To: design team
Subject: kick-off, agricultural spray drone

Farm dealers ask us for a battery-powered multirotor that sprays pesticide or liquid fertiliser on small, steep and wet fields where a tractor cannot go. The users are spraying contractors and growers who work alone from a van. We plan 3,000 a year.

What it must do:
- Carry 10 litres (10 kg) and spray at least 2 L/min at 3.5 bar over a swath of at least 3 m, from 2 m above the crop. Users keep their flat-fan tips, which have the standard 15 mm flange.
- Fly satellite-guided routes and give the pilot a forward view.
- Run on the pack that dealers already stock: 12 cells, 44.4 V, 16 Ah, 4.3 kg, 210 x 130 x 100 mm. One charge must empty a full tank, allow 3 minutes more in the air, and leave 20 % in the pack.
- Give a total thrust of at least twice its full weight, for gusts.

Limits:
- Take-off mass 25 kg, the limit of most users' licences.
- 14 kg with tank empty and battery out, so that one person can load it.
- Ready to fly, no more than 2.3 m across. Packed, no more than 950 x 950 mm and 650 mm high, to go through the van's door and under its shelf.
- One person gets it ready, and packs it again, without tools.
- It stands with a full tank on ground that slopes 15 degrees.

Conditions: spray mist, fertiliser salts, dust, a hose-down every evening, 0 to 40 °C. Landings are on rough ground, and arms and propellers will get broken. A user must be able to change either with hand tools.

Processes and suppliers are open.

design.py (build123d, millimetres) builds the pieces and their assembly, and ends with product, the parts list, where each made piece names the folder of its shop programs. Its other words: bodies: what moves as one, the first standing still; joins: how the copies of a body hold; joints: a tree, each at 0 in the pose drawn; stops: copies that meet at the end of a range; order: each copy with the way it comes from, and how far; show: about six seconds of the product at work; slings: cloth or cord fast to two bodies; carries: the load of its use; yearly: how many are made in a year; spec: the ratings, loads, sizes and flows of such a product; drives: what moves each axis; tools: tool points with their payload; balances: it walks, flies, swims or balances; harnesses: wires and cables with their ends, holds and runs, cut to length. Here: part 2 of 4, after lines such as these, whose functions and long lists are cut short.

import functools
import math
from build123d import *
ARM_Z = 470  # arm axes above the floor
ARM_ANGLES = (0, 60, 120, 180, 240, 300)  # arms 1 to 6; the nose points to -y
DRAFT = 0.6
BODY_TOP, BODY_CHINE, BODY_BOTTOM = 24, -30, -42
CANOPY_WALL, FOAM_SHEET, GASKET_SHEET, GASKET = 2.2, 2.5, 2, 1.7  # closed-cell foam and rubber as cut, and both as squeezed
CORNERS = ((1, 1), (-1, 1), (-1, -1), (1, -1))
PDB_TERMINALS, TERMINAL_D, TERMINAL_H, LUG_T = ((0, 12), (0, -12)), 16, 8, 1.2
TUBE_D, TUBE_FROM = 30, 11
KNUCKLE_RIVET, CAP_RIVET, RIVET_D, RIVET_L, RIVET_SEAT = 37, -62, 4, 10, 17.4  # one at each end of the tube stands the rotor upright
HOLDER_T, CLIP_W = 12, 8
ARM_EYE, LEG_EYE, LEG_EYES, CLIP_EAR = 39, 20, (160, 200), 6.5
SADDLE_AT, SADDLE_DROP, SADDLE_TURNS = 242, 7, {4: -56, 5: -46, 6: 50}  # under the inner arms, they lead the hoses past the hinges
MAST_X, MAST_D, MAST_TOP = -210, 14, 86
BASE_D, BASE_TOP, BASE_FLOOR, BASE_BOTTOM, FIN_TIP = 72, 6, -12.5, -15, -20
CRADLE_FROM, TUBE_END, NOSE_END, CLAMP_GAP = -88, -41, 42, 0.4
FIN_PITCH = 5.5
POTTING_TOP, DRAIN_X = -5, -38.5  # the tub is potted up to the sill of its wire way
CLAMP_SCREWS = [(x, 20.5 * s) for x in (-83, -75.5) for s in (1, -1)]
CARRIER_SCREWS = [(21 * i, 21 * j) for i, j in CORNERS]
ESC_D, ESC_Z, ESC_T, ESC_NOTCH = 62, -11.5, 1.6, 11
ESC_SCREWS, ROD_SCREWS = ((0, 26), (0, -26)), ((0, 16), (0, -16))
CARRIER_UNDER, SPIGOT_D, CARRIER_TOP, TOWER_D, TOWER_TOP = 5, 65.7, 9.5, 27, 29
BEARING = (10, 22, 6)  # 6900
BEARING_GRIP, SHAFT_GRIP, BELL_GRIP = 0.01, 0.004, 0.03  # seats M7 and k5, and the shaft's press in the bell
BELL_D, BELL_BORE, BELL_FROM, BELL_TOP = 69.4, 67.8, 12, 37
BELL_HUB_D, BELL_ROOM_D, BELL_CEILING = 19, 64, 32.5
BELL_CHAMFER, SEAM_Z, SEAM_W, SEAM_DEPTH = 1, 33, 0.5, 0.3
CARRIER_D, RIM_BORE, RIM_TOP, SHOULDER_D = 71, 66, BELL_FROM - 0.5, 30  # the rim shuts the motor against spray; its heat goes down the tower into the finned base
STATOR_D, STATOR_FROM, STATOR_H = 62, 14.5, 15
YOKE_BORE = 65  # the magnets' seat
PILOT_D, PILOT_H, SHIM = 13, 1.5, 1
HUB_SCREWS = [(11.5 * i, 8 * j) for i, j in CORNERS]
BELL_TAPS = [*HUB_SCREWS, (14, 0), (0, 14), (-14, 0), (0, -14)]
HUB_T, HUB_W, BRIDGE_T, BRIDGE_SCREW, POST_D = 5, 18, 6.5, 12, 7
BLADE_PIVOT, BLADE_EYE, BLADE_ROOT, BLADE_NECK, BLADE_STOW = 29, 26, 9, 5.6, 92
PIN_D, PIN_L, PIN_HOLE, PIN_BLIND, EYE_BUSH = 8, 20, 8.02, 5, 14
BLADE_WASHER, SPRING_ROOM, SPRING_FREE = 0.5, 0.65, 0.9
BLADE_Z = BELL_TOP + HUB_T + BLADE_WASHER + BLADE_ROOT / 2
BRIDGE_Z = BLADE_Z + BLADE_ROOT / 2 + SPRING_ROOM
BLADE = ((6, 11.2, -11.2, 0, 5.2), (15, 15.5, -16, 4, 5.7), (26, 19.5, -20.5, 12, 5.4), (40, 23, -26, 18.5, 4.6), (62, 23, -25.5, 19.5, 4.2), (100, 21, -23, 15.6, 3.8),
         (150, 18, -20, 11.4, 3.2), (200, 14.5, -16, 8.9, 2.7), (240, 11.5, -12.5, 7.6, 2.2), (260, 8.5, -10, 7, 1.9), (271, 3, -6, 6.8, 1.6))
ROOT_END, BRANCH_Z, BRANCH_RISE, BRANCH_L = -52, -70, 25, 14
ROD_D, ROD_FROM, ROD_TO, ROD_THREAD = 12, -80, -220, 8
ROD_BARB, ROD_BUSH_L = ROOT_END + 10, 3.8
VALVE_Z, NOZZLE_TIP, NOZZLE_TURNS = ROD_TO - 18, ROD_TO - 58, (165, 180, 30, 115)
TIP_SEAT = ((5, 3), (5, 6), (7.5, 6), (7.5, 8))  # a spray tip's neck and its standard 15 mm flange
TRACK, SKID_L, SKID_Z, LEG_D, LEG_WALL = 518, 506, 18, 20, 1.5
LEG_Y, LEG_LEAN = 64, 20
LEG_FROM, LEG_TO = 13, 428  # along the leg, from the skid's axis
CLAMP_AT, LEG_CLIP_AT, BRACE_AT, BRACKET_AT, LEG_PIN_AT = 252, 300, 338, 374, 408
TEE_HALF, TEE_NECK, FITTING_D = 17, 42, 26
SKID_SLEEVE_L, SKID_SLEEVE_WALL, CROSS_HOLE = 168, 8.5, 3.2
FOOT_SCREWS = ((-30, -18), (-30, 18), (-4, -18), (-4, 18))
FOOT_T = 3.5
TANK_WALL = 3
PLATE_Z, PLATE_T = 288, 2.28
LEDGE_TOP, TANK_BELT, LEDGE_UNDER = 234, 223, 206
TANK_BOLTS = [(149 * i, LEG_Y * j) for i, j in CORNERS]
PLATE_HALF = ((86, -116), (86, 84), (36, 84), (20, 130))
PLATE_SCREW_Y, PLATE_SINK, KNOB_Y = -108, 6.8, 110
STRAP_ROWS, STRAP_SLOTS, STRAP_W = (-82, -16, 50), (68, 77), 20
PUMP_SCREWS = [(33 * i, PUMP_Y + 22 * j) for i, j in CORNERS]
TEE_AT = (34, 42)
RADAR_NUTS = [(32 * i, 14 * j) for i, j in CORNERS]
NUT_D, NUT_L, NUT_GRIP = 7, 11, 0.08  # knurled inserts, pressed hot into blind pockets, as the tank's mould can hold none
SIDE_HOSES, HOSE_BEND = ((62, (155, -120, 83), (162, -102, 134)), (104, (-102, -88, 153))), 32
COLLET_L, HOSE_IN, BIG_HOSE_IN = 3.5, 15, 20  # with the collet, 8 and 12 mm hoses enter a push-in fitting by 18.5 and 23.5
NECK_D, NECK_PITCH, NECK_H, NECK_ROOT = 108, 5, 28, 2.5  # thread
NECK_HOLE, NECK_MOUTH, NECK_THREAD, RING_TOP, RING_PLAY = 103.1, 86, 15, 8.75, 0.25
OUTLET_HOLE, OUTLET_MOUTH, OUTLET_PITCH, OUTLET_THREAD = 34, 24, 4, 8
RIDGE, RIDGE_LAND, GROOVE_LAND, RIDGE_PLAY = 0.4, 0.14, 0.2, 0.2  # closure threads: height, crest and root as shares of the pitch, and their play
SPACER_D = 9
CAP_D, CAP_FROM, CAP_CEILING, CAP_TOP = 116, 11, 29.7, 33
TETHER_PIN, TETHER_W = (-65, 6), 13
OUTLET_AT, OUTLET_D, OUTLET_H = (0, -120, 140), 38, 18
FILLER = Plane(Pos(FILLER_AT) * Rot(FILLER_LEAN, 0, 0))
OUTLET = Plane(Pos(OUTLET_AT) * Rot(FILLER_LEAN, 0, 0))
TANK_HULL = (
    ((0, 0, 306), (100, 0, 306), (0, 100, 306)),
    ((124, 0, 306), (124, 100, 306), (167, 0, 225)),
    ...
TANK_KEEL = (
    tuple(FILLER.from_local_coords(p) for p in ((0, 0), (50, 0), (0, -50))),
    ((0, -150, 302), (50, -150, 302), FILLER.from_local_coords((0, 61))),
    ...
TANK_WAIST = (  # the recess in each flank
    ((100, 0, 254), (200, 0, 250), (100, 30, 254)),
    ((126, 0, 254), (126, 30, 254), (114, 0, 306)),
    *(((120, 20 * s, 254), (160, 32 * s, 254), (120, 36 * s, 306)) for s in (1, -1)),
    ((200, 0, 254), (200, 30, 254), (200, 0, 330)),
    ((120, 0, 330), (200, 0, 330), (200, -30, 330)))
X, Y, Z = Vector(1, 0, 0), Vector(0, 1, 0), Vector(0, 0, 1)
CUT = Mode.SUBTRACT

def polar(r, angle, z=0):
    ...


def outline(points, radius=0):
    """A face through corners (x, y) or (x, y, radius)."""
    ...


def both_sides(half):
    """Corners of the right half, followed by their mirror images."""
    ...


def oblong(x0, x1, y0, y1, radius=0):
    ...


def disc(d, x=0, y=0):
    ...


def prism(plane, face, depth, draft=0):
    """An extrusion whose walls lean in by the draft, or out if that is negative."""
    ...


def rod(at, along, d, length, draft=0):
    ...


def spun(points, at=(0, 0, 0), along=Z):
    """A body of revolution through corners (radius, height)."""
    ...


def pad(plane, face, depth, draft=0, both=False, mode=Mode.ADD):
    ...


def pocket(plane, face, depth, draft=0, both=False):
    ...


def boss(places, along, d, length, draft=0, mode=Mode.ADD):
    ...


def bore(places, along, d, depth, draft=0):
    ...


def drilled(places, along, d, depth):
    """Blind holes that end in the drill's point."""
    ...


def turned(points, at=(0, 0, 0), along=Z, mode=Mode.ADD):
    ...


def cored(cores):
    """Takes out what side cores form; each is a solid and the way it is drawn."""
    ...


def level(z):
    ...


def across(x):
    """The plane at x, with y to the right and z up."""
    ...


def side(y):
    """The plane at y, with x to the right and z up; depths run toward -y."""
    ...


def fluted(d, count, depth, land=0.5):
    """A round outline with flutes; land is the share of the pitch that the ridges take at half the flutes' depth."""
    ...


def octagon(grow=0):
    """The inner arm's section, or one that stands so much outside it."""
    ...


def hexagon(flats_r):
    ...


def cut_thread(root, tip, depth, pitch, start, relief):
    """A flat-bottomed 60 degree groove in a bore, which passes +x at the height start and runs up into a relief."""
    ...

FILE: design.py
def make_blade_holder():
    """Firm EVA foam that holds both blade tips over the tube: x across the arm, y toward the rotor."""
    with BuildPart() as holder:
        with BuildSketch():
            add(outline(both_sides(((28, -16, 4), (44, 10, 10), (44, 66, 12)))))
            Circle(TUBE_D / 2 - 1, mode=CUT)
            add(outline(both_sides(((14, -17), (10, -9)))), mode=CUT)
            for middle in (-20.5, 20.5):
                teeth = [(middle - 16 + 4 * k, 6 if k % 2 else 0.9 if k % 8 else 3) for k in range(9)]
                add(outline([*((x, BLADE_Z - h) for x, h in teeth), *((x, BLADE_Z + h) for x, h in reversed(teeth))]), mode=CUT)
        extrude(amount=HOLDER_T)
    return holder.part


def hose_clip(tube_d, eye_at, angles, stem, machined):
    """A slit collar that a screw draws shut on its tube, with a C for each 8 mm hose."""
    r = tube_d / 2
    with BuildPart() as clip:
        with BuildSketch():
            Circle(r + 2)
            add(oblong(0, r + CLIP_EAR + 4, -EAR_HALF, EAR_HALF, 1))
            with Locations(*[Rot(0, 0, a) for a in angles]):
                add([disc(11.2, eye_at), oblong(r - 1, eye_at, *stem)])
                add([disc(8, eye_at), oblong(eye_at, eye_at + 8, -2.8, 2.8)], mode=CUT)
            add([disc(tube_d - 1), oblong(0, r + CLIP_EAR + 5, -0.7, 0.7)], mode=CUT)
        extrude(amount=CLIP_W)
        draft([f for f in clip.faces() if abs(f.normal_at().Z) < 0.01], Plane.XY, DRAFT)
        bore([(0, 0)], Z, tube_d, CLIP_W)
        if machined:
            bore([(r + CLIP_EAR, -EAR_HALF, CLIP_W / 2)], Y, 3.4, 2 * EAR_HALF)
    return clip.part


def make_arm_clip(machined=True):
    return hose_clip(TUBE_D, ARM_EYE, [0], (0.7, 3.3), machined)


def make_leg_clip(machined=True):
    return hose_clip(LEG_D, LEG_EYE, LEG_EYES, (-1.2, 1.2), machined)


MAST_EAR, MAST_SEAT = 25.5, 21


def mast_foot_cores():
    return [(prism(across(0), outline(octagon(), 4), 11 * s, -DRAFT).fuse(
        prism(across(0), oblong(-33, -15, -0.7, 0.7), 11 * s, -DRAFT), prism(across(10 * s), oblong(-35, 23, -22, 22), 40 * s)), X * s) for s in (1, -1)]


def make_mast_foot():
    """A slit collar on the inner arm, with a socket for the mast."""
    with BuildPart() as foot:
        pad(across(-10), outline(both_sides(((10.2, -20, 5), (19.8, -10.2, 5), (20.1, 0), (19.8, 10.2, 5), (10.2, 20, 5)))), 20)
        pad(level(0), oblong(-5.5, 5.5, -MAST_EAR - 5, -18, 3), EAR_HALF, 1, both=True)
        boss([(0, 0, 18)], Z, 19, 18, 1)
        cored(mast_foot_cores())
        bore([(0, 0, MAST_SEAT)], Z, MAST_D + 0.05, 16, -0.5)
        bore([(0, -MAST_EAR, -EAR_HALF)], Z, 3.4, 2 * EAR_HALF)
    return foot.part


def tube(d, wall, start, end, holes=()):
    """A length of round tube along z, with cross holes (place, direction) for M3 bolts."""
    with BuildPart() as piece:
        with BuildSketch(level(start)):
            Circle(d / 2)
            Circle(d / 2 - wall, mode=CUT)
        extrude(amount=end - start)
        for z, way in holes:
            bore([Z * z - way * d], way, CROSS_HOLE, 2 * d)
    return piece.part


def make_mast():
    return tube(MAST_D, 1, MAST_SEAT, MAST_TOP + 4)


# ================= Landing gear =================
EAR_AT, EAR_HALF, PIN_SEAT = 16.5, 5, 14
LEG_HOLES = ((BRACE_AT, X), (LEG_PIN_AT, Y))  # bolted through, as the wall is too thin to tap
SKID_HOLES = ((LEG_Y, X), (-LEG_Y, X))
TEE_SCREW, CLAMP_EARS = TEE_NECK - 10, (-8, 8)
LEG_UP = Vector(-math.sin(math.radians(LEG_LEAN)), 0, math.cos(math.radians(LEG_LEAN)))
LEG_TOP = (ARM_Z + BODY_BOTTOM - SKID_Z) / LEG_UP.Z
CLAMP_ORIGIN = Vector(TRACK / 2, 0, SKID_Z) + LEG_UP * CLAMP_AT
CLAMP_BOLT = Vector(TANK_BOLTS[0][0], 0, LEDGE_TOP) - CLAMP_ORIGIN
PLUG_AT, PLUG_T, PLUG_W, PLUG_PITCH = -22, 16, 33, 17


def make_leg():
    return tube(LEG_D, LEG_WALL, LEG_FROM, LEG_TO, LEG_HOLES)


def make_skid():
    return tube(LEG_D, LEG_WALL, -SKID_L / 2 + 3, SKID_L / 2 - 3, SKID_HOLES)


def make_side_brace():
    return tube(LEG_D, LEG_WALL, LEG_FROM - LEG_Y, LEG_Y - LEG_FROM)


def make_skid_sleeve():
    return tube(2 * SKID_Z, SKID_SLEEVE_WALL, 0, SKID_SLEEVE_L - 3)


def make_skid_plug():
    with BuildPart() as plug:
        turned(((0, 3), (15, 3), (17.15, 1.5), (17.2, 0), (8.85, 0), (8.75, -10), (7.8, -12), (6, -12), (5.7, 0.5), (0, 0.5)))
    return plug.part


def band(z0, z1, screws):
    """A collar along z for a leg tube, with ears on +x."""
    r = FITTING_D / 2
    collar = spun(((0, z0), (r - 3.2, z0), (r, z0 + 0.6), (r, z1 - 0.6), (r - 3.2, z1), (0, z1)))
    return collar.fuse(*[prism(side(0), outline(((10, z - 5.5), (EAR_AT + 5.5, z - 5.5, 5), (EAR_AT + 5.5, z + 5.5, 5), (10, z + 5.5))), way * EAR_HALF, 1) for z in screws for way in (1, -1)])


def band_room(z, depth):
    """The collar's bore and slit, from its narrowest place outward."""
    return rod((0, 0, z), Z * depth, LEG_D, abs(depth), -0.5).fuse(prism(level(z), oblong(8, EAR_AT + 7, -0.7, 0.7), depth, -0.5))


def tee_cores():
    return [*((rod((0, 0, 0), way, LEG_D + 0.05, 55, -0.5), way) for way in (X, -X)), (band_room(LEG_FROM + 3, 60).fuse(rod((0, 0, LEG_FROM), Z, LEG_D, 3), rod((0, 0, 5), Z, 15, 9, -1)), Z)]


def make_tee():
    """Joins a leg to a skid, or a brace to a leg: the through tube lies along x."""
    with BuildPart() as tee:
        add(Rot(0, 90, 0) * spun(((0, -TEE_HALF), (9.8, -TEE_HALF), (13.4, 0.6 - TEE_HALF), (13.4, TEE_HALF - 0.6), (9.8, TEE_HALF), (0, TEE_HALF))))
        add(band(0, TEE_NECK, [TEE_SCREW]))
        for way in (Y, -Y):
            boss([way * PIN_SEAT], -way, 8, 3, -10)
        cored(tee_cores())
        bore([Y * -PIN_SEAT, (EAR_AT, -PIN_SEAT, TEE_SCREW)], Y, 3.4, 2 * PIN_SEAT)
    return tee.part


LEG_END = LEG_UP * (LEG_TO - LEG_TOP)


def leg_socket_cores():
    return [(Solid.extrude(oblong(-40, 20, -27, 27), LEG_UP * 60), LEG_UP), (rod(LEG_END, -LEG_UP, LEG_D - 0.8, 80, -0.5).fuse(rod(LEG_UP * 6, -LEG_UP, 17.5, 20, -0.5)), -LEG_UP)]


def make_leg_socket(machined=True):
    """Origin where the leg's axis meets the body's underside."""
    pin = LEG_UP * (LEG_PIN_AT - LEG_TOP)
    under = -FOOT_T - FOOT_SCREWS[1][1] * math.tan(math.radians(DRAFT))
    flange = outline(((-36, under), (16, under), (16, 1), (-36 + (1 - under) * LEG_UP.X / LEG_UP.Z, 1)))
    plan = prism(level(0), outline(((-38, -24, 6), (4, -24, 5), (23.2, 0), (4, 24, 5), (-38, 24, 6))), -5)
    with BuildPart() as socket:
        turned(((0, -8), (13, -8), (13, 41), (9.8, 41.6), (0, 41.6)), along=-LEG_UP)
        pad(side(0), outline(((-34, -1), (-34, -4), (0, -33), (0, -1))), 1.5, 2, both=True)
        pocket(level(-1), oblong(-40, 30, -30, 30), 20)
        add([prism(side(0), flange, 25 * s, DRAFT) & plan for s in (1, -1)])
        for way in (Y, -Y):
            boss([pin + way * PIN_SEAT], -way, 8, 3, -10)
        cored(leg_socket_cores())
        bore([pin - Y * PIN_SEAT], Y, 3.4, 2 * PIN_SEAT)
        if machined:
            bore(FOOT_SCREWS, -Z, 3.4, FOOT_T)
            drilled([LEG_END - LEG_UP * 40], LEG_UP, LEG_D, 40)  # reamed to a push fit
    return socket.part


def tank_clamp_cores():
    sole = Solid.extrude(level(CLAMP_BOLT.Z) * oblong(CLAMP_BOLT.X - 11, CLAMP_BOLT.X + 15.5, -13, 13), LEG_UP * -50)
    return [*((Rot(0, -LEG_LEAN, 0) * band_room(0, s * 60), LEG_UP * s) for s in (1, -1)), (sole, -LEG_UP)]


def make_tank_clamp(machined=True):
    """A collar on the leg with a block that sits on the tank's ledge and traps the bolt's nut."""
    x, z, lean = CLAMP_BOLT.X, CLAMP_BOLT.Z, Rot(0, -LEG_LEAN, 0)
    with BuildPart() as clamp:
        add(lean * band(-17, 17, CLAMP_EARS))
        pad(side(0), outline(((x - 9, z - 0.5), (x + 15, z - 0.5), (x + 20, z + 12), (x + 12, z + 29), (x - 9, z + 22, 4))), 11, DRAFT, both=True)
        cored(tank_clamp_cores())
        for corners in (((-5.15, 4), (5.15, 4), (5.15, 23.5), (-5.15, 20)), ((7.6, 2.8), (13.4, 2.8), (15, 7.5), (9, 24), (7.6, 24))):
            pocket(side(0), outline([(x + u, z + v) for u, v in corners], 0.5), 14, -DRAFT, both=True)
        add([lean * rod((EAR_AT, -EAR_HALF, at), Y, 3.4, 2 * EAR_HALF) for at in CLAMP_EARS], mode=CUT)
        if machined:
            bore([CLAMP_BOLT], Z, 6.6, 5)
    return clamp.part


def plug_bracket_cores():
    return [(band_room(0, s * 45), Z * s) for s in (1, -1)]


def plug_section(grow, radius):
    return oblong(PLUG_AT - PLUG_T / 2 - grow, PLUG_AT + PLUG_T / 2 + grow, -PLUG_W / 2 - grow, PLUG_W / 2 + grow, radius)


def make_plug_bracket():
    """Holds the battery plug on a rear leg."""
    with BuildPart() as bracket:
        add(band(-15, 15, CLAMP_EARS))
        pad(side(0), plug_section(2.8, 2), 6, 1, both=True)
        cored(plug_bracket_cores())
        pocket(side(0), plug_section(0.1, 1), 7, -0.5, both=True)
        bore([(EAR_AT, -EAR_HALF, z) for z in CLAMP_EARS], Y, 3.4, 2 * EAR_HALF)
    return bracket.part


# ================= Drives and propellers =================
LAMP_WINDOW = (-13, 13, -11.5, 1.5)
BRANCH = Vector(-math.cos(math.radians(BRANCH_RISE)), 0, math.sin(math.radians(BRANCH_RISE)))
CLAMP_EAR = oblong(CRADLE_FROM + 0.5, -71, -25, 25, 4)


def base_half_width(x):
    """The base's plan: the cradle flares into the round tub."""
    return max(math.sqrt(max((BASE_D / 2) ** 2 - (abs(x) + 1.5) ** 2, 0)) - 1, 20 + max(x + 56, 0) * 0.24 if x < -22 else 0)


def drive_base_cores():
    return [(prism(across(NOSE_END), oblong(*LAMP_WINDOW, 2), -15, 2).fuse(prism(across(NOSE_END), oblong(-18, 18, -16, 6), 40)), X)]


@functools.cache
def make_drive_base(machined=True):
    """The controller's finned tub, with the lower half of the clamp for a 30 mm tube."""
    r, top = BASE_D / 2, -CLAMP_GAP
    fins = [(k + 0.5) * FIN_PITCH for k in range(-12, 5)]
    with BuildPart() as base:
        add(across(0) * spun(((0, CRADLE_FROM), (14, CRADLE_FROM), (17.5, CRADLE_FROM + 1), (17.5, -30), (0, -24))))
        pocket(level(top), oblong(-100, 0, -30, 30), 30)
        pad(level(top), CLAMP_EAR, -7.5, 2)
        pad(level(top), outline(((-73, -21), (-56, -21, 40), (-18, -30.2), (-18, 30.2), (-56, 21, 40), (-73, 21))), -2.6, 2)
        turned(((0, BASE_BOTTOM), (r - 3, BASE_BOTTOM), (r - 0.5, BASE_BOTTOM + 2.5), (r, top), (r - 0.3, BASE_TOP), (0, BASE_TOP)))
        pad(level(top), oblong(-7.5, 7.5, -r - 0.05, r + 0.05), 1.4, 1, both=True)  # gate lands
        add(Solid.make_loft([across(x) * outline(both_sides(((w - 0.5, -14.4, 2.5), (w, top), (w - 0.2, z, 2.5)))).outer_wire() for x, w, z in ((26, 21, 5.6), (NOSE_END, 16, 4))], True))
        add([Solid.make_loft([level(z) * oblong(x - t, x + t, less - base_half_width(x), base_half_width(x) - less).outer_wire()
                              for z, t, less in ((-2, 1.2, 0), (FIN_TIP, 0.7, 2))], True) for x in fins])
        boss([(x, y, FIN_TIP) for x, y in ESC_SCREWS + ROD_SCREWS], Z, 6, 6, -2)
        turned(((0, BASE_FLOOR), (r - 4.6, BASE_FLOOR), (r - 3.7, BASE_FLOOR + 0.9), (r - 3, BASE_TOP), (0, BASE_TOP)), mode=CUT)
        boss([(x, y, CARRIER_UNDER) for x, y in CARRIER_SCREWS], -Z, 7.6, CARRIER_UNDER - BASE_FLOOR + 0.5, -2)
        boss([(x, y, ESC_Z) for x, y in ESC_SCREWS], -Z, 6, 1.5, -5)
        add(rod(X * (TUBE_END + 1), -X, TUBE_D, 50).split(Plane((TUBE_END, 0, -TUBE_D / 2), z_dir=(30, 0, -1)), Keep.BOTTOM), mode=CUT)
        pocket(across(TUBE_END - 1), outline(both_sides(((12, POTTING_TOP, 2), (12.8, 8)))), 14)
        pocket(level(-10), oblong(TUBE_END - 1, DRAIN_X + 2.5, -8, 8), 6, -3)  # a sump outside the sill
        cored(drive_base_cores())
        add([prism(level(BASE_BOTTOM), oblong(16.5 * i, 27.5 * i, 17 * j, 40 * j), -6, -3) for i, j in CORNERS], mode=CUT)  # room for the carrier's screws
        if machined:
            bore([(x, y, BASE_BOTTOM) for x, y in CARRIER_SCREWS], Z, 3.4, 22)
            bore([(x, y, FIN_TIP) for x, y in ESC_SCREWS + ROD_SCREWS], Z, 3, 9)
            bore(CLAMP_SCREWS, -Z, 3, 9)
            bore([(DRAIN_X, 0, FIN_TIP)], Z, 3, 12)
    return base.part


CAP_EAR, CAP_ARCH = 4.5, outline(both_sides(((13, -1), (12.4, 8, 5))))


def make_clamp_cap():
    ribs = [(r, x + dx) for x in range(-68, -45, 4) for r, dx in ((17.2, -1.1), (19, -0.6), (19, 0.6), (17.2, 1.1))]
    with BuildPart() as cap:
        add(Rot(-90, 0, 0) * (across(0) * spun(((0, CRADLE_FROM), (14, CRADLE_FROM), (17.2, CRADLE_FROM + 1), *ribs, (17.2, -28), (0, -28)))))
        pocket(level(CLAMP_GAP), oblong(-100, 0, -30, 30), -30)
        pad(level(CLAMP_GAP), CLAMP_EAR, CAP_EAR - CLAMP_GAP, 2)
        pad(level(19.2), oblong(CRADLE_FROM + 4, -46, -6.5, 6.5, 2), -4, -5)
        bore([(0, 0, 0)], Z, BASE_D + 0.4, 20, -1.5)
        bore([(TUBE_END + 0.5, 0, 0)], -X, TUBE_D, 50)
        add(across(0) * spun(((0, TUBE_END + 0.5), (TUBE_D / 2, TUBE_END + 0.5), (0, TUBE_END + 2))), mode=CUT)
        pocket(across(TUBE_END), CAP_ARCH, 14)
        bore(CLAMP_SCREWS, Z, 3.4, CAP_EAR, -2)
        bore([(CAP_RIVET, 0, RIVET_SEAT)], Z, 2 * RIVET_D + 0.6, 3, -3)
        bore([(CAP_RIVET, 0, RIVET_SEAT)], -Z, RIVET_D + 0.1, 4, -2)
    return cap.part


PHASE_HOLE, PHASE_D = (5, -20), 10.5
ESC_POWER, ESC_SIGNAL, ESC_PHASES = ((-24, 5.6), (-24, -5.6)), ((-27, 1.1), (-27, -1.1)), ((19.5, 11), (19.5, 0), (19.5, -11))
ESC_CANS = [(x, y * s, turn) for x, y, turn in ((-11, 5.6, 0), (-9.3, 18, -90)) for s in (1, -1)]  # the DC link's capacitors
ESC_ROW, ESC_CHOKE = 12.4, (7.5, -26)  # the pitch of the three half bridges, and the choke of the 12 V supply
ESC_CERAMICS = [(5.6, 0.55 + y) for y in (ESC_ROW, 0, -ESC_ROW)]


def make_stator_carrier():
    """The tub's lid, centred by a spigot, with the tower for both bearings and the stator"""
    r, seat, width = CARRIER_D / 2, BEARING[1] - BEARING_GRIP, BEARING[2]
    with BuildPart() as carrier:
        with BuildSketch(Plane.XZ):
            add(outline(((seat / 2 + 0.4, CARRIER_UNDER), (SPIGOT_D / 2 - 0.3, CARRIER_UNDER), (SPIGOT_D / 2, CARRIER_UNDER + 0.3), (SPIGOT_D / 2, BASE_TOP),
                         (r, BASE_TOP), (r, RIM_TOP - 0.8), (r - 0.8, RIM_TOP), (RIM_BORE / 2, RIM_TOP), (RIM_BORE / 2, CARRIER_TOP),
                         (SHOULDER_D / 2, CARRIER_TOP), (SHOULDER_D / 2, STATOR_FROM), (TOWER_D / 2, STATOR_FROM), (TOWER_D / 2, TOWER_TOP - 0.5),
                         (TOWER_D / 2 - 0.5, TOWER_TOP), (seat / 2 + 0.4, TOWER_TOP), (seat / 2, TOWER_TOP - 0.4), (seat / 2, TOWER_TOP - width), (9.5, TOWER_TOP - width), (9.5, CARRIER_UNDER + width),
                         (seat / 2, CARRIER_UNDER + width), (seat / 2, CARRIER_UNDER + 0.4))))
        revolve(axis=Axis.Z)
        bore(CARRIER_SCREWS, Z, 3, CARRIER_TOP)
        bore([PHASE_HOLE], Z, PHASE_D, CARRIER_TOP)
    return carrier.part


BELL_SEAT = TOWER_TOP + SHIM  # the foot of the bell's hub, and the shoulder for the magnets


def make_bell():
    r, shaft = BELL_D / 2, BEARING[0] / 2
    with BuildPart() as bell:
        with BuildSketch(Plane.XZ):
            add(outline(((BELL_BORE / 2, BELL_FROM), (BELL_BORE / 2, BELL_SEAT), (shaft, BELL_SEAT), (shaft, BELL_TOP), (r - BELL_CHAMFER, BELL_TOP), (r, BELL_TOP - BELL_CHAMFER), (r, BELL_FROM))))
            add([oblong(BELL_HUB_D / 2, BELL_ROOM_D / 2, BELL_SEAT, BELL_CEILING), oblong(r - SEAM_DEPTH, r, SEAM_Z, SEAM_Z + SEAM_W)], mode=CUT)
        revolve(axis=Axis.Z)
        bore([(x, y, BELL_TOP) for x, y in BELL_TAPS], -Z, 3, 5)
    return bell.part


SHAFT_END, GROOVE_D, GROOVE_W = 2, 9.6, 1.1  # groove for a DIN 471 ring


def make_rotor_shaft():
    r, press, groove = (BEARING[0] + SHAFT_GRIP) / 2, (BEARING[0] + BELL_GRIP) / 2, CARRIER_UNDER
    with BuildPart() as shaft:
        with BuildSketch(Plane.XZ):
            add(outline(((0, SHAFT_END), (r - 0.5, SHAFT_END), (r, SHAFT_END + 0.5), (r, groove - GROOVE_W), (GROOVE_D / 2, groove - GROOVE_W), (GROOVE_D / 2, groove), (r, groove),
                         (r, BELL_SEAT - 0.3), (press, BELL_SEAT), (press, BELL_TOP), (PILOT_D / 2, BELL_TOP), (PILOT_D / 2, BELL_TOP + PILOT_H), (0, BELL_TOP + PILOT_H))))
        revolve(axis=Axis.Z)
    return shaft.part


def make_esc_board():
    with BuildPart() as board:
        with BuildSketch():
            Circle(ESC_D / 2)
            with Locations(*CARRIER_SCREWS):
                Circle(ESC_NOTCH / 2, mode=CUT)
            with Locations(*ESC_SCREWS):
                Circle(3.2 / 2, mode=CUT)
        extrude(amount=ESC_T)
    return board.part


def make_potting():
    """Covers the controller and its solder joints by 4.9; it is poured in through the wire way"""
    with BuildPart() as resin:
        boss([Z * BASE_FLOOR], Z, BASE_D - 7.4, POTTING_TOP - BASE_FLOOR, -2.2)
        add([make_drive_base(), Pos(0, 0, ESC_Z) * make_esc_board(), Pos(0, 0, BASE_FLOOR) * make_thermal_pad()], mode=CUT)
        add([Pos(x, y, ESC_Z + ESC_T) * button_screw(3, 8) for x, y in ESC_SCREWS], mode=CUT)
        bore([(x, y, ESC_Z) for x, y in ESC_SCREWS], Z, 4, ESC_T)
        bore(CARRIER_SCREWS, -Z, 4, -BASE_FLOOR)
        add([prism(level(ESC_Z + ESC_T), oblong(x - 5.2, x + 5.2, y - 5.2, y + 5.2), 2) for x, y, _ in ESC_CANS], mode=CUT)
        add([prism(level(ESC_Z + ESC_T), oblong(x - 1.3, x + 1.3, y - 1.7, y + 1.7), 2.6) for x, y in ESC_CERAMICS], mode=CUT)
        add(Pos(ESC_CHOKE) * prism(level(ESC_Z + ESC_T), oblong(-2.1, 2.1, -2.1, 2.1), 3.1), mode=CUT)
        bore([(x, y, ESC_Z) for x, y, _ in ESC_CANS], Z, 10.1, -ESC_Z)  # the low parts and the wires lie in it without rooms of their own
    return resin.part


def make_drive_lens():
    """z points out of the base's nose."""
    x0, x1, y0, y1 = LAMP_WINDOW
    with BuildPart() as lens:
        pad(level(0), oblong(x0 - 1.5, x1 + 1.5, y0 - 1.5, y1 + 1.5, 3), 3.5, 12)
        pad(level(0), oblong(x0 + 0.05, x1 - 0.05, y0 + 0.05, y1 - 0.05, 2), -2.5, 2)
        pocket(level(-2.5), oblong(x0 + 1.5, x1 - 1.5, y0 + 1.5, y1 - 1.5, 1), 4.2, 2)
    return lens.part


BLADE_PINS = ((0, BLADE_PIVOT), (0, -BLADE_PIVOT))
BRIDGE_SCREWS = ((0, BRIDGE_SCREW), (0, -BRIDGE_SCREW))


def make_hub():
    """z = 0 on the bell, which the blades' pins stand on."""
    with BuildPart() as hub:
        with BuildSketch() as plan:
            SlotCenterToCenter(2 * BLADE_PIVOT, HUB_W, rotation=90)
            RectangleRounded(2 * HUB_SCREWS[0][0] + 9, 2 * HUB_SCREWS[0][1] + 9, 3.5)
            fillet([v for v in plan.vertices() if abs(abs(v.X) - HUB_W / 2) < 0.01 and abs(v.Y) < BLADE_PIVOT - 1], 3.3)
        extrude(amount=HUB_T)
        boss(BRIDGE_SCREWS, Z, POST_D, BRIDGE_Z - BELL_TOP)
        bore([(0, 0)], Z, PILOT_D + 0.03, HUB_T)
        bore(HUB_SCREWS, Z, 3.4, HUB_T)
        bore(BLADE_PINS, Z, PIN_HOLE, HUB_T)
        bore(BRIDGE_SCREWS, Z, 4, BRIDGE_Z - BELL_TOP)
    return hub.part


BRIDGE_RIM, BRIDGE_RIB = 5, 13


def make_bridge():
    with BuildPart() as bridge:
        for width, height in ((HUB_W, BRIDGE_RIM), (BRIDGE_RIB, BRIDGE_T)):
            with BuildSketch():
                SlotCenterToCenter(2 * BLADE_PIVOT, width, rotation=90)
            extrude(amount=height)
        bore(BLADE_PINS, Z, PIN_D - 0.2, PIN_BLIND + 0.5)
        bore(BLADE_PINS, Z, PIN_HOLE, PIN_BLIND)
        bore(BRIDGE_SCREWS, Z, 4.5, BRIDGE_T)
    return bridge.part


def aerofoil(x, lead, trail, angle, thick):
    """A cambered section with a small land at each edge."""
    slope, land = math.tan(math.radians(angle)), 0.45
    camber = 0.5 + min(x - BLADE[0][0], 36) / 120
    shape = ((0, 0), (0.1, 0.62), (0.35, 1), (0.7, 0.66), (1, 0))
    at = lambda u, dz: Vector(x, lead + (trail - lead) * u, (lead + (trail - lead) * u) * slope + dz)
    upper = [at(u, land + h * (thick - 2 * land) * camber) for u, h in shape]
    lower = [at(u, -land - h * (thick - 2 * land) * (1 - camber)) for u, h in shape]
    curve = lambda points: Edge.make_spline(points, parameters=[u for u, _ in shape])
    return Wire([curve(upper), Edge.make_line(upper[-1], lower[-1]), curve(lower), Edge.make_line(lower[0], upper[0])])


@functools.cache
def make_blade_ccw():
    r, half = BLADE_EYE / 2, BLADE_ROOT / 2
    with BuildPart() as blade:
        add(Rot(0, 0, 180) * spun(((0, -half), (r - 0.08, -half, 0.6), (r, 0), (r - 0.08, half, 0.6), (0, half))))
        for s in (1, -1):  # outside a collar round the bush, the eye thins into the neck
            add(prism(side(r), outline(((0, s * (half + 0.2)), (6.5, s * BLADE_NECK / 2, 8), (r + 1, s * BLADE_NECK / 2), (r + 1, s * (half + 0.2)))), 2 * r).cut(rod((0, 0, 0), Z * s, EYE_BUSH + 2.9, BLADE_ROOT, 5)), mode=CUT)
        add(Solid.make_loft([aerofoil(*station) for station in BLADE]))
        bore([Z * -half], Z, EYE_BUSH, BLADE_ROOT)
    return blade.part


def make_blade_cw():
    with BuildPart() as blade:
        add(make_blade_ccw())
        mirror(about=Plane.XZ, mode=Mode.REPLACE)
    return blade.part


def make_blade_bush():
    """Knurled outside, and moulded into the blade's eye"""
    with BuildPart() as bush:
        Cylinder(EYE_BUSH / 2, BLADE_ROOT)
        Hole(PIN_D / 2 + 0.03)
    return bush.part

# ================= Nozzle rods =================
def make_rod_root():
    """The silicone neck that lets a rod give way."""
    with BuildPart() as root:
        with BuildSketch(level(FIN_TIP)):
            SlotCenterToCenter(2 * ROD_SCREWS[0][1], 10, rotation=90)
            Circle(13)
        extrude(amount=-3.5)
        turned(((0, FIN_TIP - 3), (11.5, FIN_TIP - 3), (10.8, ROOT_END + 1), (9.8, ROOT_END), (0, ROOT_END)))
        bore([(0, 0, FIN_TIP)], -Z, 12.6, FIN_TIP - ROOT_END)
        bore([(0, 0, FIN_TIP)], -Z, 14.4, FIN_TIP - ROD_BARB)
        bore([(x, y, FIN_TIP) for x, y in ROD_SCREWS], -Z, 4.5, 3.5)
    return root.part


def rod_inlet_cores():
    return [(spun(((0, -5.5), (4.2, -4.5), (5.2, 50), (0, 50)), Z * ROOT_END), Z), (rod(Z * (BRANCH_Z + 10), -Z, 10.4, 55, -DRAFT), -Z), (rod(Z * (BRANCH_Z + 4.5) - X * 4, -X, 5.6, 50, -1), -X)]


def make_rod_inlet(machined=True):
    """Takes the hose at its branch and the rod from below."""
    foot = ROD_FROM - ROD_THREAD
    mouth = Z * BRANCH_Z + BRANCH * BRANCH_L
    with BuildPart() as inlet:
        turned(((0, ROOT_END + 14), (5.8, ROOT_END + 14), (7.1, ROD_BARB + 0.1), (6.5, ROD_BARB), (6.5, ROOT_END), (8, ROOT_END - 0.2), (8, foot + 0.6), (5, foot), (0, foot)))
        turned(((0, 0), (6.6, 0), (6.6, BRANCH_L - 0.15), (0, BRANCH_L + 0.2)), Z * BRANCH_Z, BRANCH)
        cored(rod_inlet_cores())
        if machined:
            bore([(0, 0, foot)], Z, ROD_D, ROD_THREAD + 2)
            drilled([(0, 0, foot)], Z, ROD_D - 1, ROD_THREAD + 4)
            bore([mouth + BRANCH], -BRANCH, 10, 9)
            drilled([mouth], -BRANCH, 9, BRANCH_L - 2)
    return inlet.part


def make_rod_tube():
    return tube(ROD_D, 2, ROD_TO, ROD_FROM)


# ================= Tank =================
def lump(facets, radius, less=0, mirrored=True):
    """A faceted body with all edges rounded, less a wall all round."""
    facets = [[Vector(s * x, y, z) for x, y, z in f] for f in facets for s in ((1, -1) if mirrored else (1,))]
    middle = sum((p for f in facets for p in f), Vector()) / (3 * len(facets))
    core, done = Solid.make_box(900, 900, 900, Plane(middle - Vector(450, 450, 450))), []
    for a, b, c in facets:
        out = (b - a).cross(c - a).normalized()
        out *= math.copysign(1, out.dot(a - middle))
        if all((out - other).length > 1e-6 for other in done):
            core = core.split(Plane(a - out * radius, z_dir=out), Keep.BOTTOM)
            done.append(out)
    return core.offset_3d(None, radius - less)


def hollow(x0, x1, y0, y1, floor, lean, radius, wall):
    """A recess from above with leaning sides and round corners, larger by the wall."""
    core = prism(level(floor + radius), oblong(x0 + radius, x1 - radius, y0 + radius, y1 - radius), 100, -lean)
    return core.offset_3d(None, radius + wall)


def creases(part):
    """Edges where the faces don't run into each other smoothly."""
    faces = {}
    for face in part.faces():
        for edge in face.edges():
            faces.setdefault(edge, []).append(face)
    return [e for e, f in faces.items() if len(f) == 2 and e.length > 1e-3 and f[0].normal_at(e @ 0.5).get_angle(f[1].normal_at(e @ 0.5)) > 1]


def blended(skin, radius):
    return skin.fillet(radius, creases(skin))


@functools.cache
def tank_skin(wall):
    """The tank's outside, or with a wall the room inside it."""
    sides = [Rot(0, 0, a) for a in (0, 180)]
    skin = blended(lump(TANK_HULL, 9, wall).fuse(lump(TANK_KEEL, 9, wall)), 4 + wall)
    skin = blended(skin.cut(hollow(-93, 93, -123, 200, PLATE_Z, 22, 5, wall)), 5 - wall)
    skin = blended(skin.cut(*[turn * hollow(137, 220, -82, 82, LEDGE_TOP, 8, 4, wall) for turn in sides]), 4.5 - wall)
    skin = blended(skin.cut(*[turn * lump(TANK_WAIST, 5, -wall, False) for turn in sides]), 4.5 - wall)
    grooves = [hollow(-83, 83, y - 15, y + 15, PLATE_Z - 3.5, 35, 3, wall) for y in STRAP_ROWS[::2]]
    return skin.cut(*grooves)


def bolt_passage(x, y, wall):
    """A moulded tube through the ledge, for the spacer that takes the bolt's preload, with a seat for the washer under it"""
    r = SPACER_D / 2 + 0.4
    return spun(((0, LEDGE_UNDER - 20), (17 + wall, LEDGE_UNDER - 20), (10.5 + 0.75 * wall, LEDGE_UNDER + wall, 1.5 + wall), (r + 1.3 + 0.9 * wall, LEDGE_UNDER + wall),
                 (r + wall, TANK_BELT), (r + 1.5 + wall, LEDGE_TOP + 1), (0, LEDGE_TOP + 1)), (x, y, 0))


def neck_root(d, pitch):
    return d / 2 - RIDGE_PLAY - RIDGE * pitch


def neck_thread(d, pitch, start):
    """One and a half turns of a 60 degree closure thread that passes +x at the height start; both ends ramp out over 40 degrees"""
    root, crest, land = neck_root(d, pitch), d / 2 - RIDGE_PLAY, RIDGE_LAND * pitch / 2
    foot, shift = root - 0.4, 4 * RIDGE * pitch
    flank = land + (crest - foot) * math.tan(math.radians(30))
    tooth = Plane.XZ * outline(((foot, -flank), (crest, -land), (crest, land), (foot, flank)))
    ridge = Solid.sweep(tooth, Wire([Edge.make_helix(pitch, pitch / 2, foot)]), is_frenet=True)
    first, middle, last = (Pos(0, 0, start + pitch * turn / 360) * Rot(0, 0, turn) * ridge for turn in (-90, 90, 270))
    ramp = lambda s: Rot(0, 0, 180) * rod((0, -s * shift, 0), Z, 2 * (root + shift - 0.1), 50)
    return [(first & ramp(1)).solid(), middle, (last & ramp(-1)).solid()]


def cap_thread(d, pitch, start, seal):
    """The groove whose lower flank bears under a neck's thread, with its relief before the seal: root radius, tip, depth, pitch, start and relief."""
    backlash = (GROOVE_LAND - RIDGE_LAND) * pitch / 2 + 2 * RIDGE_PLAY * math.tan(math.radians(30))
    return d / 2 + RIDGE_PLAY, GROOVE_LAND * pitch, (RIDGE + 0.1) * pitch, pitch, start + backlash - 0.04 - 2 * pitch, (seal - pitch, seal)


def cap_bore(d, pitch, mouth, ceiling):
    """The plain bore of a cap, with its lead-in."""
    r = neck_root(d, pitch) + RIDGE_PLAY
    return (0, mouth), (d / 2 + 0.4, mouth), (r + 0.2, mouth + 1.6), (r, ceiling)


def neck_cores(d, height, hole, mouth):
    r = d / 2
    square = oblong(-r - 6, r + 6, -r - 6, r + 6)
    inside = spun(((0, -5), (hole / 2 - 2.2, -5), (hole / 2 - 2.5, height - 2.5), (mouth / 2, height - 2.5), (mouth / 2, height), (0, height)))
    return [(prism(level(0), square, -40).cut(rod(Z * 0, -Z, hole, 2.5, DRAFT)).fuse(inside), -Z), (prism(level(height), square, 40), Z)]


def welded_neck(d, height, hole, mouth, pitch, start, shoulder):
    """A threaded neck, injection-moulded, centred by a pilot and spin-welded by its whole flange to a flat seat of the tank, whose own mould opens along the neck and has no slides for a thread"""
    root = neck_root(d, pitch)
    with BuildPart() as neck:
        turned(((0, -3), (d / 2 + 3, -3), (d / 2 + 3, NECK_ROOT - 0.3), *shoulder, (root, shoulder[-1][1] + 2), (root, height - 0.8), (root - 0.6, height), (0, height)))
        add(neck_thread(d, pitch, start))
        cored(neck_cores(d, height, hole, mouth))
    return neck.part


FILLER_NECK, OUTLET_NECK = (NECK_D, NECK_H, NECK_HOLE, NECK_MOUTH), (OUTLET_D, OUTLET_H, OUTLET_HOLE, OUTLET_MOUTH)


def make_filler_neck():
    r, bead = NECK_D / 2 - 0.05, RING_TOP + RING_PLAY
    return welded_neck(*FILLER_NECK, NECK_PITCH, NECK_THREAD, ((r, NECK_ROOT), (r, bead), (r + 0.9, bead + 0.1), (r + 0.9, bead + 0.5)))


def make_outlet_neck():
    return welded_neck(*OUTLET_NECK, OUTLET_PITCH, OUTLET_THREAD, ((OUTLET_D / 2, NECK_ROOT),))


CHIN = Plane(sum((Vector(TANK_KEEL[6][k]) for k in (0, 2)), Vector()) / 2, x_dir=X, z_dir=X.cross(Vector(TANK_KEEL[6][0]) - Vector(TANK_KEEL[6][2])))
PLATE_NUT = Pos(0, PLATE_SCREW_Y, PLATE_Z)
TANK_NUTS = [Pos(0, KNOB_Y, PLATE_Z), *(OUTLET.location * Pos(at) * Rot(180, 0, 0) for at in (*PUMP_SCREWS, TEE_AT)), *(CHIN.location * Pos(at) for at in RADAR_NUTS)]


def nut_room(wall):
    """The pocket that a core pin leaves for an insert; the wall closes behind it."""
    r = (NUT_D - NUT_GRIP) / 2 + wall
    return spun(((0, 1), (r, 1), (r, -NUT_L - wall, wall), (0, -NUT_L - wall)))


def tank_form(wall):
    """The skin with its bolt passages and the places of its inserts."""
    with BuildPart() as form:
        add(tank_skin(wall))
        add([bolt_passage(x, y, wall) for x, y in TANK_BOLTS], mode=CUT)
        add([at * nut_room(wall) for at in (PLATE_NUT, *TANK_NUTS)], mode=CUT)
    return form.part


def make_tank():
    with BuildPart() as tank:
        add(tank_form(0))
        add(tank_form(TANK_WALL).fuse(FILLER * rod(Z * -5, Z, NECK_HOLE, 10), OUTLET * rod(Z * 5, -Z, OUTLET_HOLE, 10)), mode=CUT)
    return tank.part


def plate_slots():
    """Each slot by its two ends and its width."""
    slots = [((s * 16, y), (s * 54, y + 24), 4) for s in (1, -1) for y in range(-100, 31, 14)]
    return slots + [((s * x, y - 12), (s * x, y + 12), 3) for y in STRAP_ROWS for s, x in ((0, 0), *((s, x) for s in (1, -1) for x in STRAP_SLOTS))]


def make_battery_plate():
    with BuildPart() as plate:
        with BuildSketch():
            add(outline(both_sides(PLATE_HALF), 7))
            for a, b, width in plate_slots():
                SlotCenterPoint((Vector(a) + Vector(b)) / 2, b, width, mode=CUT)
            with Locations((0, KNOB_Y)):
                SlotOverall(10, 4.5, rotation=90, mode=CUT)  # takes up the tank's scatter
            with Locations((0, KNOB_Y + 12)):
                SlotOverall(22, 5, mode=CUT)
        extrude(amount=PLATE_T)
        with Locations((0, PLATE_SCREW_Y, PLATE_T)):
            CounterSinkHole(3.8 / 2, PLATE_SINK / 2, counter_sink_angle=90)
    return plate.part


FILLER_CAP_THREAD = cap_thread(NECK_D, NECK_PITCH, NECK_THREAD, CAP_CEILING - FOAM_SHEET)


def make_filler_cap(machined=True):
    """z = 0 at the foot of the neck."""
    grips = 12
    with BuildPart() as cap:
        with BuildSketch(level(CAP_FROM)):
            Circle(CAP_D / 2)
            with PolarLocations(CAP_D / 2 + 38.5, grips, 180 / grips):
                Circle(40, mode=CUT)
        extrude(amount=CAP_TOP - CAP_FROM)
        draft([f for f in cap.faces() if abs(f.normal_at().Z) < 0.01], level(CAP_FROM), DRAFT)
        turned(((CAP_D / 2 - 4.5, CAP_TOP), (CAP_D / 2 + 1, CAP_TOP - 3), (CAP_D / 2 + 1, CAP_TOP)), mode=CUT)
        with BuildSketch(level(CAP_TOP)) as panels:
            Circle(47)
            Circle(21, mode=CUT)
            with PolarLocations(30, 3, 270):
                Rectangle(60, 15, mode=CUT)
            fillet(panels.vertices(), 3)
        extrude(amount=-1, mode=CUT)
        boss([(0, 0, CAP_TOP)], Z, 12, 4, 2)
        turned((*cap_bore(NECK_D, NECK_PITCH, CAP_FROM, CAP_CEILING), (3, CAP_CEILING), (3, CAP_TOP + 4), (0, CAP_TOP + 4)), mode=CUT)
        if machined:
            cut_thread(*FILLER_CAP_THREAD)  # turned, for want of an unscrewing core
    return cap.part


def make_neck_ring(machined=True):
    """A slit ring that snaps under the neck's bead; the screw that shuts it anchors the cap's tether."""
    y, z = TETHER_PIN
    with BuildPart() as ring:
        turned(((NECK_D / 2 - 0.04, NECK_ROOT), (NECK_D / 2 + 2.6, NECK_ROOT), (NECK_D / 2 + 2.4, RING_TOP), (NECK_D / 2 + 0.08, RING_TOP)))
        for s in (1, -1):
            pad(level(NECK_ROOT), oblong(s * (TETHER_W / 2 + 0.1), s * (TETHER_W / 2 + 3.1), y - 4.5, -NECK_D / 2 - 0.5), CAP_FROM - 0.5 - NECK_ROOT, DRAFT)
        pocket(level(0), oblong(-1, 1, y, 0), CAP_FROM, -1)
        if machined:
            bore([(-12, y, z)], X, 3.2, 24)
    return ring.part


def ribbon(points, thick):
    """The side view of a strap that runs through the points."""
    path = Edge.make_spline([Vector(p) for p in points])
    steps = [k / (4 * len(points)) for k in range(4 * len(points) + 1)]
    a, b = ([path @ t + Z.cross(path % t) * (s * thick / 2) for t in steps] for s in (1, -1))
    face = Face(Wire([Edge.make_spline(a), Edge.make_line(a[-1], b[-1]), Edge.make_spline(b), Edge.make_line(b[0], a[0])]))
    return face if face.normal_at().Z > 0 else -face


def tether_cores():
    top, square = CAP_TOP + 3.8, oblong(-15, 15, -15, 15)
    return [(prism(level(top + 0.2), square, 40).fuse(rod((0, 0, top - 2.6), Z, 12.4, 4)), Z), (prism(level(top - 2.6), square, -70), -Z)]


def make_tether():
    y, z = TETHER_PIN
    top = CAP_TOP + 3.8
    with BuildPart() as tether:
        pad(across(0), outline(((-11, top - 0.2), (y - 7, top + 3, 14), (y - 4, z), (y - 2, z), (y - 4.8, top + 0.9, 12), (-11, top - 2.2))), TETHER_W / 2, DRAFT, both=True)
        pad(across(0), disc(8.6, y, z), TETHER_W / 2, DRAFT, both=True)
        boss([(0, 0, top - 2.6)], Z, 28, 2.8)
        cored(tether_cores())
        bore([(-12, y, z)], X, 3.2, 24)
    return tether.part


def washer(bore_d, d, thick):
    with BuildPart() as ring:
        with BuildSketch():
            Circle(d / 2)
            Circle(bore_d / 2, mode=CUT)
        extrude(amount=thick)
    return ring.part


def make_cap_seal():
    return washer(NECK_MOUTH + 8, 2 * neck_root(NECK_D, NECK_PITCH) + 1.2, FOAM_SHEET)


def make_outlet_seal():
    return washer(OUTLET_MOUTH, 2 * neck_root(OUTLET_D, OUTLET_PITCH), GASKET_SHEET)


OUTLET_SEAT, OUTLET_END, G14 = OUTLET_H + 1.7, OUTLET_H + 11, 13.157  # G1/4 port for the elbow
OUTLET_CAP_FROM, OUTLET_CAP_THREAD = 4, cap_thread(OUTLET_D, OUTLET_PITCH, OUTLET_THREAD, OUTLET_SEAT - GASKET_SHEET)


def make_outlet_cap(machined=True):
    """z runs down from the tank's sump."""
    with BuildPart() as cap:
        pad(level(OUTLET_CAP_FROM), fluted(OUTLET_D + 8, 10, 1.4), OUTLET_SEAT - 1, DRAFT)
        boss([(0, 0, OUTLET_SEAT)], Z, 19, OUTLET_END - OUTLET_SEAT, 1)
        turned((*cap_bore(OUTLET_D, OUTLET_PITCH, OUTLET_CAP_FROM, OUTLET_SEAT), (0, OUTLET_SEAT)), mode=CUT)
        if machined:
            cut_thread(*OUTLET_CAP_THREAD)
        bore([(0, 0, OUTLET_SEAT)], Z, G14 if machined else 11, 12, 0 if machined else -1)
    return cap.part


# ================= Bought parts =================
CAP_HEADS = {3: (5.5, 2.5), 4: (7, 3), 6: (10, 5)}
BUTTON_HEADS = {3: (5.7, 1.65, 2), 4: (7.6, 2.2, 2.5), 6: (10.5, 3.3, 4)}
LOCKNUTS = {3: (5.5, 2.4, 4), 6: (10, 5.2, 7)}


def hex_face(flats):
    return outline(hexagon(flats / 2))


@functools.cache
def cap_screw(d, length):
    head, key = CAP_HEADS[d]
    with BuildPart() as screw:
        turned(((0, -length), (d / 2, -length), (d / 2, 0), (head / 2, 0), (head / 2, 0.9 * d), (head / 2 - 0.1 * d, d), (0, d)))
        pocket(level(d), hex_face(key), -0.55 * d)
    return screw.part


@functools.cache
def button_screw(d, length):
    head, high, key = BUTTON_HEADS[d]
    with BuildPart() as screw:
        turned(((0, -length), (d / 2, -length), (d / 2, 0), (head / 2, 0), (head / 2, 0.2 * high), (0.4 * head, 0.7 * high), (0.24 * head, high), (0, high)))
        pocket(level(high), hex_face(key), -0.65 * high)
    return screw.part


def tapping_screw(d, length):
    with BuildPart() as screw:
        turned(((0, -length), (0.3, -length), (d / 2, 0.8 * d - length), (d / 2, 0), (0.95 * d, 0), (0.95 * d, 0.48 * d), (0.62 * d, 0.83 * d), (0, 0.83 * d)))
        with BuildSketch(level(0.83 * d)):
            Rectangle(d, 0.25 * d)
            Rectangle(0.25 * d, d)
        extrude(amount=-0.45 * d, mode=CUT)
    return screw.part


@functools.cache
def locknut(d):
    flats, high, crown = LOCKNUTS[d]
    with BuildPart() as nut:
        pad(level(0), hex_face(flats), high)
        boss([(0, 0, high)], Z, 0.94 * flats, crown - high, 15)
        bore([(0, 0)], Z, d, crown)
    return nut.part


def revolved(points):
    with BuildPart() as piece:
        turned(points)
    return piece.part


def make_insert():
    return revolved(((1.5, -4), (2, -4), (2, 0), (1.5, 0)))


def tank_insert(d):
    """Drawn without the knurl and barbs that melt into the pocket's wall"""
    return revolved(((d / 2, 0), (NUT_D / 2, 0), (NUT_D / 2, -NUT_L), (0, -NUT_L), (0, 1.5 - NUT_L), (d / 2, 1.5 - NUT_L)))


def make_blind_rivet():
    """Drawn without the bulge that setting forms inside the tube"""
    return revolved(((0, 1 - RIVET_L), (RIVET_D / 2, 1 - RIVET_L), (RIVET_D / 2, 0), (RIVET_D, 0), (RIVET_D, 0.4), (2, 1.2), (1.1, 1.2), (1.1, 0), (0, 0)))


def make_plate_screw():
    with BuildPart() as screw:
        turned(((0, -8), (1.5, -8), (1.5, -1.86), (3.36, 0), (0, 0)))
        pocket(level(0), hex_face(2), -1.1)
    return screw.part


def make_terminal():
    return revolved(((3, 0), (TERMINAL_D / 2, 0), (TERMINAL_D / 2, TERMINAL_H), (3, TERMINAL_H)))


def make_stator():
    """24 wound teeth on a hub"""
    with BuildPart() as stator:
        with BuildSketch(level(STATOR_FROM)):
            Circle(STATOR_D / 2)
            with PolarLocations(26.5, 24, 7.5):
                Rectangle(11, 1.2, mode=CUT)
            Circle(TOWER_D / 2 + 0.02, mode=CUT)
        extrude(amount=STATOR_H)
        with BuildSketch(level(STATOR_FROM - 2)):
            with PolarLocations(26.5, 24):
                Rectangle(6.5, 4.4)
        extrude(amount=STATOR_H + 4)
    return stator.part


def make_magnet_ring():
    """A mild steel yoke that lines the bell's whole skirt, with 28 magnets"""
    with BuildPart() as ring:
        with BuildSketch(level(BELL_FROM)):
            Circle(BELL_BORE / 2 - 0.02)
            Circle(YOKE_BORE / 2, mode=CUT)
        extrude(amount=BELL_SEAT - BELL_FROM)
        with BuildSketch(level(STATOR_FROM - 0.5)):
            Circle(YOKE_BORE / 2)
            Circle(STATOR_D / 2 + 0.35, mode=CUT)
            with PolarLocations(STATOR_D / 2, 28):
                Rectangle(3, 1.4, mode=CUT)
        extrude(amount=STATOR_H + 1)
    return ring.part


def make_disc_spring():
    """Drawn at its free height; it sits under the bridge."""
    low = SPRING_ROOM - SPRING_FREE
    return revolved(((4.1, SPRING_ROOM - 0.4), (8, low), (8, low + 0.4), (4.1, SPRING_ROOM)))


def make_blade_pin():
    r = PIN_D / 2
    return revolved(((0, 0), (r - 0.2, 0), (r, 0.5), (r, PIN_L - 0.5), (r - 0.2, PIN_L), (0, PIN_L)))


def make_circlip():
    with BuildPart() as clip:
        with BuildSketch():
            add([disc(12.6, -0.3), oblong(4, 8, -3.4, 3.4, 1.2)])
            add([disc(GROOVE_D), oblong(0, 9, -0.5, 0.5), disc(1.5, 6.3, 1.9), disc(1.5, 6.3, -1.9)], mode=CUT)
        extrude(amount=1)
    return clip.part


def make_thermal_pad():
    with BuildPart() as sheet:
        with BuildSketch():
            RectangleRounded(30, 40, 3)
        extrude(amount=ESC_Z - BASE_FLOOR + 0.25)  # the board squeezes it by a fifth
    return sheet.part


def make_collet(hose):
    """The blue release ring of a push-in fitting."""
    return washer(hose + 0.2, hose + 6.5, COLLET_L)


def make_hose_saddle():
    """z = 0 on its adhesive pad; the hose snaps in from below and runs along x."""
    with BuildPart() as saddle:
        pad(level(0), disc(16), -1.5)
        pad(across(0), oblong(-3.5, 3.5, -SADDLE_DROP, -1), CLIP_W / 2, both=True)
        boss([(-CLIP_W / 2, 0, -SADDLE_DROP)], X, 11.2, CLIP_W)
        bore([(-CLIP_W / 2, 0, -SADDLE_DROP)], X, 8, CLIP_W)
        pocket(level(-SADDLE_DROP), oblong(-CLIP_W, CLIP_W, -2.8, 2.8), -8)
    return saddle.part


FITTING_L = 36


def make_rod_bush():
    """Takes the screw's force, and leaves the silicone squeezed by 0.5."""
    return revolved(((1.6, 0), (2.25, 0), (2.25, 3), (4.25, 3), (4.25, ROD_BUSH_L), (1.6, ROD_BUSH_L)))


def make_rod_fitting():
    with BuildPart() as fitting:
        turned(((0, -6), (5, -6), (5, 0), (7, 0), (7, FITTING_L), (0, FITTING_L)))
        pad(level(10), hex_face(14.2), 7)
        bore([(0, 0, -6)], Z, 6, FITTING_L + 6)
        bore([Z * FITTING_L], -Z, 8, HOSE_IN)
    return fitting.part


def make_nozzle_body():
    """With the cap of its anti-drip diaphragm valve on +y."""
    with BuildPart() as body:
        turned(((0, ROD_TO + ROD_THREAD), (8.5, ROD_TO + ROD_THREAD), (8.5, VALVE_Z - 12), (7, VALVE_Z - 13), (7, NOZZLE_TIP + 20), (9.5, NOZZLE_TIP + 19), (9.5, NOZZLE_TIP + 8), (0, NOZZLE_TIP + 8)))
        turned(((0, -9.5), (6, -9.5), (12, -2), (12, 9), (0, 9)), (0, 0, VALVE_Z), Y)
        pad(Plane((0, 9, VALVE_Z), z_dir=Y), fluted(32, 8, 2), 12)
        boss([(0, 21, VALVE_Z)], Y, 14, 8, 5)
        bore([(0, 0, ROD_TO - 1)], Z, ROD_D, ROD_THREAD + 1)
        bore([(0, 0, NOZZLE_TIP)], Z, 6, 70)
    return body.part


def make_nozzle_cap():
    """A bayonet cap with a round seat, which clamps the tip's flange at any angle."""
    with BuildPart() as cap:
        turned(((11, 3), (13.5, 6), (13.5, 18), (9.5, 18), (9.5, 8), *reversed(TIP_SEAT)), (0, 0, NOZZLE_TIP))
        for s in (1, -1):
            pad(level(NOZZLE_TIP + 6), outline(((s * 11, -6), (s * 19, -2, 1.5), (s * 19, 2, 1.5), (s * 11, 6))), 11)
    return cap.part


def make_nozzle_tip():
    """Its slit, and so its flat fan, lies along x."""
    with BuildPart() as tip:
        turned(((0, 0), (4.5, 0), *TIP_SEAT, (0, 8)), (0, 0, NOZZLE_TIP))
        bore([(0, 0, NOZZLE_TIP)], Z, 1.5, 9)
        pocket(level(NOZZLE_TIP), oblong(-6, 6, -0.5, 0.5), 1.5)
    return tip.part


def make_vent():
    return revolved(((0.6, CAP_CEILING - 2.5), (2.4, CAP_CEILING - 2.5), (3.7, CAP_CEILING), (3, CAP_CEILING), (3, CAP_TOP + 4), (9.5, CAP_TOP + 4), (9, CAP_TOP + 6), (0.6, CAP_TOP + 6.5)))


def make_strainer():
    """Hangs in the neck's mouth, inside the cap's seal."""
    r = NECK_MOUTH / 2
    with BuildPart() as basket:
        turned(((0, -30), (r - 5, -30), (r - 0.3, NECK_H), (r + 3.5, NECK_H), (r + 3.5, NECK_H + 1), (r - 1.3, NECK_H + 1), (r - 6, -29), (0, -29)))
        bore([polar(at, a, -30) for at in (14, 28) for a in ARM_ANGLES], Z, 10, 1)  # mesh panes
    return basket.part


def make_knob():
    with BuildPart() as knob:
        turned(((0, -10), (2, -10), (2, 0), (6, 0), (6, 2), (4, 3), (4, 8), (0, 8)))
        pad(level(8), fluted(14, 16, 0.5), 6)
    return knob.part


def make_strap():
    """Lies slack over the plate and passes under it through two slots. Drawn as a closed loop, shorter than the strap's 600"""
    x, top = STRAP_SLOTS[0], PLATE_T + 1.5
    loop = ((x, top), (x + 2, 14), (x + 14, 34), (x + 2, 46), (x - 20, 34), (x - 36, 14), (14, 5), (0, PLATE_T + 0.7))
    with BuildPart() as strap:
        with BuildSketch(side(STRAP_W / 2)):
            add(ribbon(both_sides(loop), 1.4))
            add(outline(both_sides(((x + 0.7, -1.4), (x + 0.7, top + 1), (x - 0.7, top + 1), (x - 0.7, 0)))))
        extrude(amount=STRAP_W)
    return strap.part


def fitting(legs, stem=None):
    """A push-in fitting: each leg by its start, direction, length and hose."""
    with BuildPart() as body:
        for at, way, length, hose in legs:
            turned(((0, -4), (hose / 2, -4), (hose / 2 + 1.5, -2), (hose / 2 + 1.5, length - 13), (hose / 2 + 3.5, length - 11), (hose / 2 + 3.5, length), (0, length)), at, way)
        if stem:
            add(stem)
        for at, way, length, hose in legs:
            bore([Vector(at) - Vector(way) * 2], way, 0.55 * hose, length + 2)
            bore([Vector(at) + way * length], -way, hose, HOSE_IN if hose == 8 else BIG_HOSE_IN)
    return body.part


ELBOW_DROP, ELBOW_L, TEE_DROP, TEE_L, WYE_L, WYE_HALF = 14, 29, 16, 22, 20, 7.6
TEE_MIDDLE, TEE_WAYS = Vector(12, -12, -TEE_DROP), (-Y, -X)


def make_outlet_elbow():
    """z = 0 under the outlet cap."""
    with BuildPart() as elbow:
        add(fitting([((0, 0, -ELBOW_DROP), X, ELBOW_L, 12)]))
        turned(((0, -ELBOW_DROP - 9), (9, -ELBOW_DROP - 9), (9, 0), (G14 / 2, 0), (G14 / 2, 8), (0, 8)))
        bore([(0, 0, 8)], -Z, 8, ELBOW_DROP + 12)
        bore([(0, 0, -ELBOW_DROP)], X, 6.6, ELBOW_L)
    return elbow.part


PUMP_ELBOW = 16


def pump_elbow(stem):
    """x = 0 at the pump's port, into which its stem plugs; the hose leaves toward -y."""
    with BuildPart() as elbow:
        add(fitting([((PUMP_ELBOW, 0, 0), -Y, ELBOW_L, 12)]))
        turned(((0, -10), (stem / 2, -10), (stem / 2, 0), (8.5, 0), (8.5, PUMP_ELBOW + 8), (0, PUMP_ELBOW + 8)), along=X)
        bore([(-10, 0, 0)], X, 0.68 * stem, PUMP_ELBOW + 14)
        bore([(PUMP_ELBOW, 0, 0)], -Y, 6.6, ELBOW_L)
    return elbow.part


def make_hose_tee():
    """Hangs from its fixing post; the 12 mm leg points to +y."""
    with BuildPart() as tee:
        add(fitting([(TEE_MIDDLE, Y, ELBOW_L, 12), *((TEE_MIDDLE, way, TEE_L, 8) for way in TEE_WAYS)], prism(level(-TEE_DROP - 3), oblong(-4, 9, -9, 4, 3), TEE_DROP + 3)))
        bore([(0, 0)], -Z, 4.3, 30)
    return tee.part


def make_wye():
    with BuildPart() as wye:
        add(fitting([((0, 0, 0), -Z, WYE_L, 8), *(((s * WYE_HALF, 0, 0), Z, WYE_L, 8) for s in (1, -1))], prism(level(-5), oblong(-13.6, 13.6, -6, 6, 5.9), 10)))
        bore([(-WYE_HALF, 0, 0)], X, 3.6, 2 * WYE_HALF)
    return wye.part


def side_route(hand):
    straight, *corners = SIDE_HOSES[hand]
    return [*(OUTLET.from_local_coords(Vector(TEE_AT) + TEE_MIDDLE + TEE_WAYS[hand] * d) for d in (TEE_L - HOSE_IN, straight)), *map(Vector, corners)]


def wye_plane(hand):
    *_, corner, middle = side_route(hand)
    return Plane(middle, x_dir=(Y, Z)[hand].cross(middle - corner), z_dir=middle - corner)
